**Product:** miniature linear guide, a 300 mm rail with one carriage that runs along it.

**Who needs it**
- Builders of 3D printers, small stages and light routers, to guide a head or table. Their belt or screw drives it and limits its travel.

**Must fit (common size 12 pattern)**
- Rail: 12 wide, 8 high, 300 long. Twelve holes at pitch 25, the first 12.5 from the end: 3.5 through, under a counterbore 6 across and 4.5 deep, for M3 ISO 4762 screws.
- Carriage: top 13 above the rail's foot, 27 wide, each within 0.04 mm. Four M3 threads on 20 x 20, 3.5 mm of full thread.
- Clears a bed shoulder 2.5 mm high beside the rail.

**Targets**
- Runs the whole rail. Carriage at most 50 mm long, so that two fit under a 100 mm table.
- Carriage at most 60 g, as it is moving mass.
- Life 10,000 km at 500 N, pressing centrally.
- Static load: 5 kN pressing down; 500 N lifted or pushed sideways.
- Speed to 2 m/s.
- Push force under 1 N empty, under 5 N with 500 N on it.
- Free play at most 0.02 mm, vertically and sideways.
- The carriage comes off the rail and goes back without losing anything.
- Can be oiled in place.

**Environment**
- 5 to 60 °C, workshop air, dust and stray chips. The machine provides the main cover.

**Volume and cost**
- 100,000 a year.
- Works cost at most 15 dollars.

**Maker**
- A precision metal shop with its own plastics and rubber moulding.
- It has no means of straightening long parts after heat treatment.
- Pieces as short as a carriage must start from standard bar.

## Design

## What the loads ask for

Sliding friction of 0.1 would cost 50 N at a 500 N load, against 5 N allowed. The carriage must roll.

Taking the dynamic rating at 50 km, 10,000 km at 500 N needs 500 × 200^(1/3) = 2.9 kN. The static load needs 5 kN downward. Lift and side loads are only 500 N, but the rows together must hold in every direction.

## Rolling the whole rail in a 50 mm carriage

| Option | Result at the brief's limits |
|---|---|
| Plain polymer slide | About 50 N of friction at 500 N: out |
| Balls in a travelling cage | The cage moves half as far as the carriage, so 50 mm of carriage gives under 100 mm of travel: out |
| Four rows of recirculating balls | The M3 holes leave 4.75 mm of leg. Two stacked return bores with 0.75 walls are 1.25 across; 1.1 mm balls, even filling all 50 mm, give under 4.5 kN static, as only two of the rows take a downward load: out |
| Two rows of recirculating balls, each touching at four points | One return bore a leg, room for larger balls: chosen |

Each raceway is a gothic arch: two arcs of 1.25 radius with offset centres. A ball can touch rail and carriage at two points each, at 45 degrees, so two rows take load down, up and sideways.

## Ball size and carriage length

I choose 2.381 mm (3/32 inch) balls. With 13 in each straight, the ratings are 3.72 kN dynamic and 5.88 kN static. Scaling by diameter squared and by number, even 16 balls of 2.0 mm, the most that fit in a straight of the same length, give only about 5.1 kN static, which leaves hardly any margin. With 3.175 mm balls and a 3.4 mm return bore, only 0.35 mm of steel would remain under the M3 holes.

By the same scaling, 5 kN needs 12 balls a row. A steel body 32.4 long holds 13 and closes the loop well: 2 × (32.4 + π × 2.2) = 78.6 mm, or 33 ball diameters. I fit 32, which leaves about 1.8 mm free, as the balls take up a little more of the path in the turns.

The turns have a radius of 2.2, which puts the return bore 4.4 mm outside the loaded row. That leaves 1.9 mm of steel between raceway and bore (1.7 at the lead-ins) and 1.55 outside the bore.

A steel body over the full 45.4 mm would weigh about 60 g alone. So the steel stops where the load stops, and light plastic caps turn the balls.

## Getting a ball out of the rail and back

The cap's tongue stands in the rail's groove. Its 0.5 mm blade reaches into a slot 0.8 wide at the groove's bottom. The blade's tip lies just outside the balls' path, so a ball meets the wall of the turn and not an edge. A half-round return guide forms the inner wall, so the ball is led on both sides at speed.

The last 3 mm of each body raceway falls away by 0.02 mm. I estimate that a ball is squeezed by 0.013 mm at the dynamic rating, so it enters unloaded.

## Keeping the balls in off the rail

The body's raceway is about half round and can't hold a ball alone. A 0.5 mm wire along each row leaves 1.92 mm to the raceway's edge, less than a ball. On the rail it runs in the same slot, 0.15 mm clear at each side. Its ends hook over the caps.

## Play without an adjuster

An adjusting screw would add pieces and set-up labour. Balls graded in 0.002 mm steps set the play instead. At 0.004 mm clearance across a ball, total vertical play is 2 × 0.004 / cos 45° = 0.011 mm.

## The rail's thin place

The slot's floor lies 4 mm from the centre and the counterbore's wall at 3 mm, so 1.0 mm remains beside each screw head. Under 500 N of lift, a row puts 250 N / 26.4 mm = 9.5 N/mm on the groove's upper flank, upward and inward. Bending the thin wall, that is 9.5 × (1.9 + 0.85) × 6 / 1.0² = about 157 MPa. A 500 N side push at the carriage's top also rolls it, which adds 500 × 7.3 / 12.5 = 292 N to the 250 N on one upper flank and makes about 340 MPa. Doubled for the notch at the slot's end, that is 680 MPa; hardened 100Cr6 yields at about 1,700.

## Keeping chips out and letting oil in

Each end has a rubber lip, 0.25 thick and 0.05 tight on the rail. It slants, so it bends instead of being crushed. A steel plate behind it takes the screw heads and holds the wire hooks down. A 1.5 mm hole passes through plate and cap, and grooves lead the oil to both turns.

## Pieces, materials and processes

Cost decides the rail's steel: the rail is most of the mass, so it gets plain bearing steel with a black oxide finish. Cost also asks for one cap design for both ends.

| Piece | Material | Process | What it asks of the shape |
|---|---|---|---|
| Rail | 100Cr6 | Drawn profile sawn, drilled soft, induction hardened, ground, blackened | One section; open grooves with wheel relief |
| Carriage body | 440C stainless | Milled from bar, vacuum hardened, ground | One section; holes made before hardening; raised lands |
| End cap, 2 | Acetal | Injection moulded | Turns open inward, wire grooves outward; draft |
| Return guide, 4 | Acetal | Injection moulded | No undercut; gate off the track |
| Retainer wire, 2 | 301 spring steel | Bent from coil | Bends in one plane |
| Seal plate, 2 | DC01 steel | Stamped, phosphated | Flat; webs wider than its thickness |
| End seal, 2 | NBR | Compression moulded onto the plate | Flat parting face |

Bought: 64 balls, and four M1.6 x 8 cross-recess screws with a locking patch.

The rail is hardened all round so that it bows little, since it can't be straightened afterwards.

## Order of assembly

1. Gauge the grooves and choose the ball grade.
2. Seat two return guides in each cap and pin the caps to the body.
3. Spring both wires over the caps.
4. Fit the seals on their plates and tighten the four screws to 0.05 N m.
5. Press 32 oiled balls into each loop, one at a time, past the middle of the wire.
6. Slide the carriage onto the rail.

## Check against the brief

| Target | Verdict |
|---|---|
| Rail and carriage patterns | Met: 12 × 8 × 300, holes at 25 from 12.5; M3 on 20 × 20, 3.5 of full thread |
| Height and width within 0.04 | To be measured; lands and sides are ground after hardening |
| Shoulder 2.5 | Met: 3.0 under the carriage |
| Whole rail; length 50 | Met: no stops; 45.4 over seals and screw heads |
| Carriage 60 g | Met: body 43 g, balls 3.5 g, ends about 5 g; under 55 g |
| 10,000 km at 500 N | Met by calculation: (3,720 / 500)³ × 50 = 20,600 km; × (10 / 13)² = 12,200 km if only balls clear of the crowns count |
| 5 kN down | Met by calculation: 5.88 kN rating; on 10 balls a row, 5,000 / 20 / cos 45° = 354 N each, about 3,900 MPa of contact pressure against the usual 4,200 |
| 500 N up or sideways | Met by calculation: rail wall at most about 680 MPa of 1,700; one M3 rail screw sees 500 / 5.03 = 99 MPa in lift, and 500 × 13 / 5.6 / 5.03 = 231 MPa if a side push at the top tips the rail about its chamfered foot, against 640 for class 8.8, whose clamp of about 2 kN exceeds that pull |
| 2 m/s | To be tested |
| Push 1 N empty, 5 N loaded | To be tested; estimated under 1 N, plus 0.005 × 500 = 2.5 N |
| Play 0.02 | 0.011 vertically and sideways, 0.017 with balls a grade step smaller; not shown along the whole rail, where the groove may vary by only 0.001 across a ball: to be gauged |
| Off and on without loss | Open until a dummy rail is added: gap 1.92 against a 2.381 ball holds if handled gently |
| Oiled in place | Met: hole in each end |
| 5 to 60 °C | Met: acetal and NBR both stand −20 to 80 °C |
| Dust and chips | To be tested |
| 15 dollars at 100,000 a year | Not costed; served by the plain rail steel, moulded ends, one cap design and graded balls. Piece costs and the time to press in 6.4 million balls a year must be worked out |

Weak spots that stay open:
- About 1 N at the middle of a wire lets a ball through, by estimate. That is how the balls go in, and why a bare carriage must not be dropped. It should come off onto a dummy rail, which isn't in the model yet.
- The body's section is milled from flat bar, at an estimated 4 dollars more than a ready-formed profile, which the costing must include.
- The static rating is for pressing down. Lifting with 5.88 kN would put at least 585 MPa on two M3 rail screws and, by the sum above, about 1,840 MPa on the rail's thin walls, before doubling for the notch, so the data sheet must state the brief's 500 N for lift and side push.
- The rail's straightness rests on even hardening and on the bed it is bolted to; trial rails must show the bow before the grinding stock is fixed.
- Oil is needed about every 100 km, which is often for a busy machine; the buyer must be asked if it suits.
- Nothing stops the carriage at the rail's ends; the machine's drive must, as the brief says.

design.py (build123d, millimetres) builds the pieces and their assembly, and ends with product, the parts list, where each made piece names the folder of its shop programs. Its other words: bodies: what moves as one, the first standing still; joins: how the copies of a body hold; joints: a tree, each at 0 in the pose drawn; flexible: thin and springy; order: each copy with the way it comes from, and how far; show: about six seconds of the product at work; stands: false if it is held, hung or bolted down; mounted: what a wall, door or bench holds; comes_out: pulls right out; part_of: the larger machine; carries: the load of its use; yearly: how many are made in a year; spec: the ratings, loads, sizes and flows of such a product.

FILE: design.py
"""Miniature recirculating ball guide, size 12: a 300 mm rail with one long carriage."""
from math import asin, cos, pi, radians, sin, tan

from build123d import *


# Rail, to the sizes of mini rail 12. It runs along y; heights count from its foot.
RAIL_L, RAIL_W, RAIL_H, RAIL_CHAMFER = 300, 12, 8, 0.4
HOLE_PITCH, HOLE_COUNT = 25, 12
CBORE_D = 6
HOLE_D, CBORE_DEPTH = 3.5, 4.5  # for ISO 4762 M3
END_CHAMFER, RAIL_MOUTH_D = 0.3, 3  # round each end, and countersunk into its raceways: they lead seals and balls on
MOUTH = 0.2  # chamfer at the mouth of a hole
RELIEF_X, RELIEF_W = 4, 0.8  # floor and width of the slot that clears wire and scoops

# Ball circuit
BALL_X, BALL_Z = 6.25, 5.7  # centre line of a loaded row
BALL_D, PLAY = 2.381, 0.004  # 3/32 inch; the play is set by the balls' grade
RACE_R, CONTACT = 1.25, 45  # gothic arch
RACE_SHIFT = RACE_R - (BALL_D + PLAY) / 2  # from a ball's centre to a flank's centre
TURN_R, BORE_D = 2.2, 2.6  # turns and return bores
TURN_X, BORE_X = BALL_X + TURN_R, BALL_X + 2 * TURN_R
ROW_BALLS, BALL_PITCH = 13, 2.44  # 13 in each straight and 3 in each turn

# Carriage body, to the sizes of mini block 12, long
BODY_L, BODY_W, BODY_TOP, BODY_FOOT, BODY_CHAMFER = 32.4, 27, 13, 3, 0.4
STRIP_W, STRIP_DEPTH = 13.4, 0.6  # unground strip between the lands
MARK_Z, MARK_DEPTH = 7.4, 0.2  # vee groove that marks the datum side
CHANNEL_W, CHANNEL_TOP, CHANNEL_R = 12.6, 8.4, 1
CROWN, CROWN_L = 0.02, 3  # each end of a raceway falls away by more than a ball is squeezed
LEAD_IN_D, LEAD_IN_ANGLE = 2.7, 60  # cone at each end of raceways and bores
MOUNT_PITCH, MOUNT_D = 20, 3  # four M3
MOUNT_LEAD, MOUNT_TAPPED, MOUNT_DRILLED = 0.5, 4.5, 5.25  # 3.5 of full thread and the tap's lead
SCREW_X, SCREW_Z = 7.7, 10.1
SCREW_D, SCREW_LEAD, SCREW_TAPPED, SCREW_DRILLED = 1.6, 0.35, 4, 4.6  # M1.6, with 3.3 of full thread
PIN_X, PIN_Z, PIN_HOLE, PIN_DRILLED = 11, 10.2, 1.5, 2  # locates the cap
DRILL_POINT = 140

# End cap and return guide
CAP_W, CAP_TOP, CAP_T, CAP_CHAMFER, DRAFT = 26.4, 12.4, 4.8, 1.3, 0.5
CAP_GAP = 0.2  # round the rail
TONGUE_X, TONGUE_W, TONGUE_ROOT = 5.4, 1.1, 1.7  # stands in the rail's raceway
SCOOP_W = 0.5  # the tongue's blade, which reaches on into the rail's slot
PIN_D, PIN_L = 1.4, 1.4
SCREW_HOLE = 1.8
OIL_D, OIL_Z = 1.5, 10.5
OIL_W, OIL_DEPTH = 0.6, 0.4  # grooves from the oil hole to the turns
OIL_PATH = [(0, OIL_Z), (4.8, OIL_Z), (6.8, 8.5), (BORE_X, 8.5), (BORE_X, BALL_Z)]
CORES, CORE_DEPTH, CORE_R = [(3.8, 10.3, 4.2, 2.2), (10.9, 9.3, 2.6, 3)], 3.5, 0.6  # x, z, width, height
SEAT_R, SEAT_H, GUIDE_FIT = 1.5, 4, 0.05  # the return guide's seat
GATE_NOTCH_W, GATE_NOTCH_DEPTH = 1.6, 0.5  # in one end of the guide: keeps the gate's stub off the seat
GATE_Z = GUIDE_FIT - SEAT_H / 2 + GATE_NOTCH_DEPTH

# Retainer wire
WIRE_D, WIRE_X = 0.5, 4.5
WIRE_WRAP = 128  # the hook, which lies flush with the cap's face
WIRE_R = TURN_X - WIRE_X
WIRE_Y = CAP_T - WIRE_R - WIRE_D / 2  # centre of the hook, from the body's end
SLOT_W, SLOT_END = 0.6, 11.2  # groove for the hook

# End seal
SEAL_T, SEAL_R = 1.7, 0.3
LIP_BITE = 0.05  # the lip is drawn into the rail, and bends back on it
LIP_T, LIP_FLARE = 0.25, 0.3  # its edge, and how much further from the rail its root stands
LIP_W, LIP_TOP, LIP_STEP = 15, 9.2, 0.6  # thinner field round the rail
TAB_X, TAB_L, TAB_W = 4.8, 1, 0.6  # screens the rail's slot without touching it
NOTCH_W, HEAD_SEAT = 3, 3.4  # recesses down to the plate, for the oil hole and the screw heads
DIMPLE_X, DIMPLE_Z, DIMPLE_D = 11.3, 9.5, 1.3  # left by the pins that hold the plate in the mould
PLATE_T, PLATE_INSET, PLATE_GAP = 0.4, 0.5, 1  # steel backing
PLATE_HOLE = 1.7  # close on the screws, which centre the lip

# Screw, ISO 7045 M1.6 x 8
HEAD_D, HEAD_H = 3.2, 1.3
SCREW_L = 8
CROSS_L, CROSS_W, CROSS_DEPTH = 1.8, 0.5, 0.8

DYNAMIC_RATING, STATIC_RATING = 3720, 5880  # newtons
HALF_LOOP = BODY_L + pi * TURN_R
CARRIAGE_Y = -37.5
CARRIAGE_L = BODY_L + 2 * (CAP_T + SEAL_T)
END_Y = (RAIL_L - CARRIAGE_L) / 2  # the carriage is flush with the rail's end

RAIL_HOLES = [(0, (i - (HOLE_COUNT - 1) / 2) * HOLE_PITCH) for i in range(HOLE_COUNT)]
MOUNTS = [(i * MOUNT_PITCH / 2, j * MOUNT_PITCH / 2) for i, j in ((1, 1), (-1, 1), (-1, -1), (1, -1))]
UP = (Align.CENTER, Align.MIN)


def pair(x, z):
    """A place and its mirror image."""
    return [(x, z), (-x, z)]


def flank_centres(side):
    """Centres of the two arcs of the +x raceway: side is -1 in the rail, 1 in the body."""
    dx, dz = RACE_SHIFT * cos(radians(CONTACT)), RACE_SHIFT * sin(radians(CONTACT))
    return [(BALL_X - side * dx, BALL_Z + s * dz) for s in (-1, 1)]


def raceways(side, stock):
    """Both gothic arches; a ball touches each flank at the contact angle."""
    with BuildSketch() as arches:
        for centre, mode in zip(flank_centres(side), (Mode.ADD, Mode.INTERSECT)):
            with Locations(centre):
                Circle(RACE_R - stock, mode=mode)
        mirror(about=Plane.YZ)
    return arches.sketch


def rail_section(stock=0):
    """With stock, it is the section before grinding."""
    with BuildSketch() as section:
        with Locations((0, -stock)):
            Rectangle(RAIL_W + 2 * stock, RAIL_H + 2 * stock, align=UP)
        chamfer(section.vertices(), RAIL_CHAMFER + 2 * stock)
        add(raceways(-1, stock), mode=Mode.SUBTRACT)
        with Locations(pair(BALL_X, BALL_Z)):
            SlotOverall(2 * (BALL_X - RELIEF_X), RELIEF_W, mode=Mode.SUBTRACT)
    return section.sketch


def body_section():
    with BuildSketch() as section:
        with Locations((0, BODY_FOOT)):
            Rectangle(BODY_W, BODY_TOP - BODY_FOOT, align=UP)
        chamfer(section.vertices(), BODY_CHAMFER)
        RectangleRounded(CHANNEL_W, 2 * CHANNEL_TOP, CHANNEL_R, mode=Mode.SUBTRACT)
        add(raceways(1, 0), mode=Mode.SUBTRACT)
        with Locations((0, BODY_TOP)):
            Trapezoid(STRIP_W + 2 * STRIP_DEPTH, STRIP_DEPTH, 45, rotation=180, align=UP, mode=Mode.SUBTRACT)
        with Locations((BODY_W / 2, MARK_Z)):
            RegularPolygon(MARK_DEPTH, 4, mode=Mode.SUBTRACT)
    return section.sketch


def end_outline(inset=0):
    """Outline that cap, seal and seal plate share."""
    with BuildSketch() as outline:
        with Locations((0, BODY_FOOT)):
            Rectangle(CAP_W, CAP_TOP - BODY_FOOT, align=UP)
        chamfer(outline.vertices().group_by(Axis.Y)[-1], CAP_CHAMFER)
        chamfer(outline.vertices().group_by(Axis.Y)[0], BODY_CHAMFER)
        if inset:
            offset(amount=-inset)
    return outline.sketch


def rail_opening(gap):
    """Room for the rail."""
    with BuildSketch() as opening:
        Rectangle(RAIL_W + 2 * gap, 2 * (RAIL_H + gap))
        chamfer(opening.vertices(), RAIL_CHAMFER + gap / 2)
    return opening.sketch


def point(d, angle):
    """Length of a drill's point."""
    return d / 2 / tan(radians(angle / 2))


def drilled(d, depth, angle=DRILL_POINT):
    """A blind hole along -z with the drill's point; without depth, a spotted cone."""
    with BuildPart() as hole:
        with BuildSketch(Plane.XZ):
            Polygon((0, 1), (0, -depth - point(d, angle)), (d / 2, -depth), (d / 2, 1), align=None)
        revolve(axis=Axis.Z)
    return hole.part


def crowns():
    """What is ground away at one end of the body's raceways, so that a ball takes its load gradually."""
    with BuildPart() as relief:
        for depth, stock in ((0, -CROWN), (CROWN_L, 0)):
            with BuildSketch(Plane.XY.offset(-depth)):
                add(raceways(1, stock).faces().sort_by(Axis.X)[-1])
        loft()
        mirror(about=Plane.YZ)
    return relief.part


def turn_room():
    """What the cap leaves free at its inner face: both turns and the seats of their guides."""
    with BuildPart() as room:
        with Locations([(x, 0, z) for x, z in pair(TURN_X, BALL_Z)]):
            Torus(TURN_R, BORE_D / 2)
            Cylinder(TURN_R, BORE_D)
            Cylinder(SEAT_R, SEAT_H)
        with Locations([(x, 0, z) for x, z in pair(WIRE_X, BALL_Z)]):
            Box(BALL_D, 2 * WIRE_Y, SLOT_W)  # ends the scoop in a blunt tip, outside the balls' path
    return room.part


def oil_grooves():
    """Shut by the body's end face, they lead the oil from the cap's hole to both turns."""
    with BuildPart() as grooves:
        with BuildSketch(Plane.XZ):
            with BuildLine():
                FilletPolyline(OIL_PATH, radius=OIL_W)
            trace(line_width=OIL_W)
        extrude(amount=OIL_DEPTH)
        mirror(about=Plane.YZ)
    return grooves.part


def lip_face(gap):
    """The room inside a face of the lip, which slants outward from the plate to that gap from the rail."""
    with BuildPart() as room:
        for depth, flare in ((PLATE_T, LIP_FLARE), (SEAL_T, 0)):
            with BuildSketch(Plane.XZ.offset(depth)):
                add(rail_opening(gap + flare))
                with Locations(pair(BALL_X + flare, BALL_Z)):
                    Circle(BALL_D / 2 - gap, mode=Mode.SUBTRACT)
        loft(ruled=True)
    return room.part


def lip_room():
    """What the seal leaves free inside its plate and its lip."""
    with BuildPart() as room:
        with BuildSketch(Plane.XZ):
            add(rail_opening(PLATE_GAP))
        extrude(amount=PLATE_T)
        add(lip_face(-LIP_BITE))
    return room.part


def both_ends(length):
    """The end faces of rail or body, with z pointing out."""
    return [Rot(0, 0, turn) * Plane.XZ.offset(length / 2).location for turn in (0, 180)]


def make_rail():
    with BuildPart() as rail:
        Box(RAIL_W, RAIL_L, RAIL_H, align=(Align.CENTER, Align.CENTER, Align.MIN))
        chamfer(rail.edges().filter_by(Axis.Y, reverse=True), END_CHAMFER)
        with BuildSketch(Plane.XZ):
            add(rail_section())
        extrude(amount=RAIL_L / 2, both=True, mode=Mode.INTERSECT)
        with Locations(Plane.XY.offset(RAIL_H)), Locations(RAIL_HOLES):
            CounterBoreHole(HOLE_D / 2, CBORE_D / 2, CBORE_DEPTH)
            CounterSinkHole(HOLE_D / 2, CBORE_D / 2 + MOUTH, counter_sink_angle=90)
        with Locations(Rot(0, 180, 0)), Locations(RAIL_HOLES):
            CounterSinkHole(HOLE_D / 2, HOLE_D / 2 + MOUTH, counter_sink_angle=90)
        with Locations(both_ends(RAIL_L)), Locations(pair(BALL_X, BALL_Z)):
            add(drilled(RAIL_MOUTH_D, 0, 90), mode=Mode.SUBTRACT)
    return rail.part


def make_body():
    with BuildPart() as body:
        with BuildSketch(Plane.XZ):
            add(body_section())
        extrude(amount=BODY_L / 2, both=True)
        with Locations(Plane.XY.offset(BODY_TOP)), Locations(MOUNTS):
            CounterSinkHole(MOUNT_D / 2, MOUNT_D / 2 + MOUTH, MOUNT_TAPPED, 90)
            Hole((MOUNT_D - MOUNT_LEAD) / 2, MOUNT_DRILLED)  # flat-bottomed, to keep clear of the return bore
        with Locations(both_ends(BODY_L)):
            add(crowns(), mode=Mode.SUBTRACT)
            with Locations(pair(BORE_X, BALL_Z)):
                CounterSinkHole(BORE_D / 2, LEAD_IN_D / 2, BODY_L / 2, LEAD_IN_ANGLE)
            with Locations(pair(BALL_X, BALL_Z)):
                add(drilled(LEAD_IN_D, 0, LEAD_IN_ANGLE), mode=Mode.SUBTRACT)
            with Locations(pair(SCREW_X, SCREW_Z)):
                Hole(SCREW_D / 2, SCREW_TAPPED)
                add(drilled(SCREW_D - SCREW_LEAD, SCREW_DRILLED), mode=Mode.SUBTRACT)
            with Locations(pair(PIN_X, PIN_Z)):
                add(drilled(PIN_HOLE, PIN_DRILLED), mode=Mode.SUBTRACT)
    return body.part


def scoops():
    """Section of the two tongues that lift the balls out of the rail."""
    half = [(WIRE_X, SCOOP_W / 2), (TONGUE_X, SCOOP_W / 2), (TONGUE_X, TONGUE_W / 2), (BALL_X, TONGUE_ROOT / 2)]
    with BuildSketch() as tongues:
        with Locations((0, BALL_Z)):
            Polygon(*[(x, -z) for x, z in half], *reversed(half), align=None)
        mirror(about=Plane.YZ)
    return tongues.sketch


def make_cap():
    """Its inner face lies on y = 0 and it stands out toward -y, as do seal and seal plate."""
    with BuildPart() as cap:
        with BuildSketch(Plane.XZ):
            add(end_outline())
            add(rail_opening(CAP_GAP), mode=Mode.SUBTRACT)
            add(scoops())
        extrude(amount=CAP_T)
        draft(cap.faces().filter_by(Plane.XZ, reverse=True), Plane.XZ, DRAFT)
        add(turn_room(), mode=Mode.SUBTRACT)
        with BuildSketch(Plane.XY.offset(BALL_Z)):  # grooves for the wires' hooks
            with Locations((0, -WIRE_Y)):
                Rectangle(2 * SLOT_END, CAP_T, align=(Align.CENTER, Align.MAX))
            with Locations(pair(TURN_X, -WIRE_Y)):
                Circle(WIRE_R - WIRE_D / 2, mode=Mode.SUBTRACT)
        extrude(amount=SLOT_W / 2, both=True, mode=Mode.SUBTRACT)
        add(oil_grooves(), mode=Mode.SUBTRACT)
        with BuildSketch(Plane.XZ.offset(CAP_T)):  # cored out under the seal
            for x, z, width, height in CORES:
                with Locations(pair(x, z)):
                    RectangleRounded(width, height, CORE_R)
        extrude(amount=-CORE_DEPTH, taper=2 * DRAFT, mode=Mode.SUBTRACT)
        fillet(cap.edges(Select.LAST).group_by(Axis.Y)[-1], CORE_R / 2)
        with BuildSketch(Plane.XZ):
            with Locations(pair(PIN_X, PIN_Z)):
                Circle(PIN_D / 2)
        extrude(amount=-PIN_L)
        chamfer(cap.edges().group_by(Axis.Y)[-1], MOUTH)
        with Locations(Plane.XZ):
            with Locations(pair(SCREW_X, SCREW_Z)):
                Hole(SCREW_HOLE / 2)
            with Locations((0, OIL_Z)):
                Hole(OIL_D / 2)
    return cap.part


def make_guide():
    """Half a spool, which is the inner wall of a turn; its track starts flush with the return bore."""
    with BuildPart() as guide:
        with BuildSketch(Plane.XZ):
            Rectangle(SEAT_R - GUIDE_FIT, SEAT_H - 2 * GUIDE_FIT, align=(Align.MIN, Align.CENTER))
            with Locations((TURN_R, 0)):
                Circle(BORE_D / 2, mode=Mode.SUBTRACT)
        revolve(axis=-Axis.Z, revolution_arc=180)
        with BuildSketch(Plane.XZ):
            with Locations((0, GATE_Z)):
                Rectangle(GATE_NOTCH_W, GATE_NOTCH_DEPTH, align=(Align.CENTER, Align.MAX))
        extrude(amount=SEAT_R, mode=Mode.SUBTRACT)
    return guide.part


def wire_path():
    half = BODY_L / 2 + WIRE_Y
    with BuildLine() as path:
        Line((0, -half), (0, half))
        JernArc((0, half), (0, 1), WIRE_R, -WIRE_WRAP)
        JernArc((0, -half), (0, -1), WIRE_R, WIRE_WRAP)
    return path.wire()


def make_wire():
    """Straight along the balls, with a hook at each end that springs over a cap."""
    path = wire_path()
    with BuildPart() as wire:
        with BuildSketch(Plane(path @ 0, z_dir=path % 0)):
            Circle(WIRE_D / 2)
        sweep(path=path)
    return wire.part


def plate_outline():
    with BuildSketch() as outline:
        add(end_outline(PLATE_INSET))
        add(rail_opening(PLATE_GAP), mode=Mode.SUBTRACT)
    return outline.sketch


def make_seal_plate():
    """The screw heads bear on it, and it holds the wires' hooks down in their grooves."""
    with BuildPart() as plate:
        with BuildSketch(Plane.XZ):
            add(plate_outline())
            with Locations(pair(SCREW_X, SCREW_Z)):
                Circle(PLATE_HOLE / 2, mode=Mode.SUBTRACT)
            with Locations((0, OIL_Z)):
                Circle(OIL_D / 2, mode=Mode.SUBTRACT)
        extrude(amount=PLATE_T)
    return plate.part


def make_seal():
    """Rubber, bonded to the plate; its thin, slanted lip wipes the rail's top, sides and raceways."""
    with BuildPart() as seal:
        with BuildSketch(Plane.XZ):
            add(end_outline())
        extrude(amount=SEAL_T)
        fillet(seal.edges().group_by(Axis.Y)[0], SEAL_R)
        with BuildSketch(Plane.XZ.offset(SEAL_T)):
            Rectangle(LIP_W, LIP_TOP, align=UP)
        extrude(amount=-LIP_STEP, mode=Mode.SUBTRACT)
        with BuildSketch(Plane.XZ.offset(PLATE_T)):
            with Locations((0, LIP_TOP)):
                Rectangle(NOTCH_W, CAP_TOP, align=UP)
            with Locations(pair(SCREW_X, SCREW_Z)):
                Circle(HEAD_SEAT / 2)
            with Locations(pair(DIMPLE_X, DIMPLE_Z)):
                Circle(DIMPLE_D / 2)
        extrude(amount=SEAL_T, mode=Mode.SUBTRACT)
        add(lip_face(LIP_T - LIP_BITE))
        split(bisect_by=Plane.XY.offset(BODY_FOOT))
        add(lip_room(), mode=Mode.SUBTRACT)
        with BuildSketch(Plane.XZ.offset(SEAL_T)):
            with Locations(pair(TAB_X, BALL_Z)):
                Rectangle(TAB_L, TAB_W)
        extrude(amount=-LIP_T)
        with BuildSketch(Plane.XZ):  # room for the plate
            add(end_outline(PLATE_INSET))
        extrude(amount=PLATE_T, mode=Mode.SUBTRACT)
    return seal.part


def make_ball():
    with BuildPart() as ball:
        Sphere(BALL_D / 2)
    return ball.part


def make_screw():
    with BuildPart() as screw:
        Cylinder(HEAD_D / 2, HEAD_H, align=(Align.CENTER, Align.CENTER, Align.MIN))
        fillet(screw.edges().sort_by(Axis.Z)[-1], HEAD_H / 2)
        Cylinder(SCREW_D / 2, SCREW_L, align=(Align.CENTER, Align.CENTER, Align.MAX))
        with BuildSketch(Plane.XY.offset(HEAD_H)):  # cross recess
            Rectangle(CROSS_L, CROSS_W)
            Rectangle(CROSS_W, CROSS_L)
        extrude(amount=-CROSS_DEPTH, taper=10, mode=Mode.SUBTRACT)
    return screw.part


def on_loop(run):
    """Centre of a ball that has run so far round the +x loop from the middle of its raceway."""
    half, run = divmod(run, HALF_LOOP)
    angle = min(max(run - BODY_L / 2, 0) / TURN_R, pi)
    y = min(run, BODY_L / 2, HALF_LOOP - run) + TURN_R * sin(angle)
    return Vector(TURN_X, 0, BALL_Z) + Vector(-TURN_R * cos(angle), y) * (-1) ** half


# Places in the product: the far end's pieces, the second wire and the second loop are the first turned half round.
HALVES = [Pos(0, CARRIAGE_Y, 0) * Rot(0, 0, turn) for turn in (0, 180)]
ENDS = [half * Pos(0, -BODY_L / 2, 0) for half in HALVES]
SEALS = [end * Pos(0, -CAP_T, 0) for end in ENDS]
TURNS = [end * Pos(x, 0, z) for end in ENDS for x, z in pair(TURN_X, BALL_Z)]
TURN_PITCH = 2 * TURN_R * asin(BALL_PITCH / 2 / TURN_R)
ROW_RUNS = [(i - ROW_BALLS // 2) * BALL_PITCH for i in range(ROW_BALLS)]
TURN_RUNS = [HALF_LOOP / 2 + i * TURN_PITCH for i in (-1, 0, 1)]
# The ball that goes in first runs furthest
RUNS = sorted(((start + run) % (2 * HALF_LOOP) for start in (0, HALF_LOOP) for run in ROW_RUNS + TURN_RUNS), reverse=True)
BALLS = [half * Pos(on_loop(run)) for half in HALVES for run in RUNS]
SCREWS = [seal * Pos(x, -PLATE_T, z) * Rot(90, 0, 0) for seal in SEALS for x, z in pair(SCREW_X, SCREW_Z)]


def copies(name, first, last):
    return [f"{name}-{n}" for n in range(first, last + 1)]


def cap_steps(n, out):
    """A cap takes its two guides and goes onto the body."""
    guides = {"put": copies("Return guide", 2 * n - 1, 2 * n), "from": [0, -out, 0], "travel": 6}
    return [{"group": f"cap {n}", "steps": [{"put": [f"End cap-{n}"]}, guides]},
            {"put": [f"@cap {n}"], "from": [0, out, 0], "travel": 6}]


def seal_steps(n, out):
    return [{"group": f"seal {n}", "steps": [{"put": [f"Seal plate-{n}"]},
                                             {"put": [f"End seal-{n}"], "from": [0, out, 0], "travel": 4}]},
            {"put": [f"@seal {n}"], "from": [0, out, 0], "travel": 5},
            {"put": copies("Screw", 2 * n - 1, 2 * n), "from": [0, out, 0], "travel": 12}]


def ball_steps(n, side):
    """Each ball is pressed in past the middle of the wire, and the next ones push it on round the shut loop."""
    corners = [start + BODY_L / 2 + i * pi * TURN_R / 6 for start in (HALF_LOOP, 0) for i in range(6, -1, -1)]
    past_wire = [Vector(-0.6, 0, -0.1), Vector(-0.6, 0, -0.7), Vector(0, 0, -5)]
    steps = []
    for number, run in enumerate(RUNS, (n - 1) * len(RUNS) + 1):
        way = [on_loop(r) for r in (run, *corners, 0) if r <= run]
        moves = [b - a for a, b in zip(way, way[1:]) if a != b] + past_wire
        steps.append({"put": [f"Ball-{number}"], "path": [[side * m.X, side * m.Y, m.Z] for m in moves]})
    return steps


if __name__ == "__main__":
    cap, guide, wire, plate, seal = make_cap(), make_guide(), make_wire(), make_seal_plate(), make_seal()
    ball, screw = make_ball(), make_screw()
    assembly = Compound(children=[
        Location() * make_rail(),  # Rail-1
        HALVES[0] * make_body(),  # Carriage body-1
        *[place * cap for place in ENDS],  # End cap
        *[place * guide for place in TURNS],  # Return guide
        *[place * ball for place in BALLS],  # Ball
        *[half * Pos(WIRE_X, 0, BALL_Z) * wire for half in HALVES],  # Retainer wire
        *[place * plate for place in SEALS],  # Seal plate
        *[place * seal for place in SEALS],  # End seal
        *[place * screw for place in SCREWS],  # Screw
    ])

product = {
    "name": "Miniature linear guide, size 12, long carriage, 300 mm rail",
    "yearly": 100000,
    "pieces": {
        "Rail": {"folder": "rail", "material": "bearing steel 100Cr6", "finish": "blackened steel"},
        "Carriage body": {"folder": "body", "material": "stainless steel 440C", "finish": "stainless steel"},
        "End cap": {"folder": "cap", "material": "acetal (POM)", "finish": "black plastic"},
        "Return guide": {"folder": "guide", "material": "acetal (POM)", "finish": "black plastic"},
        "Retainer wire": {"folder": "wire", "material": "stainless spring steel 301", "finish": "stainless steel", "flexible": True},
        "Seal plate": {"folder": "seal_plate", "material": "steel DC01", "finish": "blackened steel"},  # phosphated
        "End seal": {"folder": "seal", "material": "rubber NBR", "finish": "black rubber"},
        "Ball": {"bought": f"BALL {BALL_D}"},  # hardened 100Cr6, graded in steps of 0.002
        # With a locking patch on the thread, tightened to 0.05 N m so that the cap doesn't creep
        "Screw": {"bought": f"ISO7045 M{SCREW_D}x{SCREW_L}", "finish": "stainless steel"},
    },
    "bodies": {
        "rail": ["Rail-1"],
        "carriage": ["Carriage body-1", *copies("Ball", 1, len(BALLS)), *copies("Return guide", 1, 4), *copies("Screw", 1, 4),
                     *[f"{name}-{n}" for name in ("End cap", "Retainer wire", "Seal plate", "End seal") for n in (1, 2)]],
    },
    "joins": [*[[f"End seal-{n}", f"Seal plate-{n}", "overmould"] for n in (1, 2)],
              *[[f"Retainer wire-{n}", f"End cap-{m}", "snap"] for n in (1, 2) for m in (1, 2)]],
    # The range keeps the carriage wholly on the rail. It has no stops, and slides off beyond either end.
    "joints": [{"name": "travel", "type": "slide", "on": "rail", "moves": "carriage", "at": [0, CARRIAGE_Y, BALL_Z],
                "axis": [0, 1, 0], "range": [-END_Y - CARRIAGE_Y, END_Y - CARRIAGE_Y], "comes_out": True}],
    "order": [
        {"put": ["Carriage body-1"]},
        *cap_steps(1, -1), *cap_steps(2, 1),
        {"put": ["Retainer wire-1"], "path": [[-6.5, 0, 0], [0, 0, -6]]},
        {"put": ["Retainer wire-2"], "path": [[6.5, 0, 0], [0, 0, -6]]},
        *seal_steps(1, -1), *seal_steps(2, 1),
        *ball_steps(1, 1), *ball_steps(2, -1),
        {"put": ["Rail-1"], "from": [0, 1, 0], "travel": 140},
    ],
    "show": [{"move": {"travel": 160}, "seconds": 2}, {"move": {"travel": -85}, "seconds": 2.7},
             {"move": {"travel": 0}, "seconds": 1.3}],
    "carries": [{"on": ["Carriage body-1"], "newtons": DYNAMIC_RATING}],
    "stands": False,
    "mounted": ["Rail-1"],
    "part_of": "3D printer or small CNC machine",
    "spec": {
        "size": [RAIL_L, BODY_W, BODY_TOP],
        "grams": 250,
        "work": [{"drive": "travel", "by": "finger", "out": "travel", "travel": 2 * END_Y}],
        "loads": [{"on": "Carriage body-1", "newtons": STATIC_RATING, "way": way, "at": [x, CARRIAGE_Y, z]}  # one at a time
                  for way, x, z in (([0, 0, -1], 0, BODY_TOP), ([0, 0, 1], 0, BODY_TOP), ([1, 0, 0], -BODY_W / 2, BALL_Z))],
        "mates": [["Rail-1", "mini rail 12"], ["Carriage body-1", "mini block 12"]],
    },
}
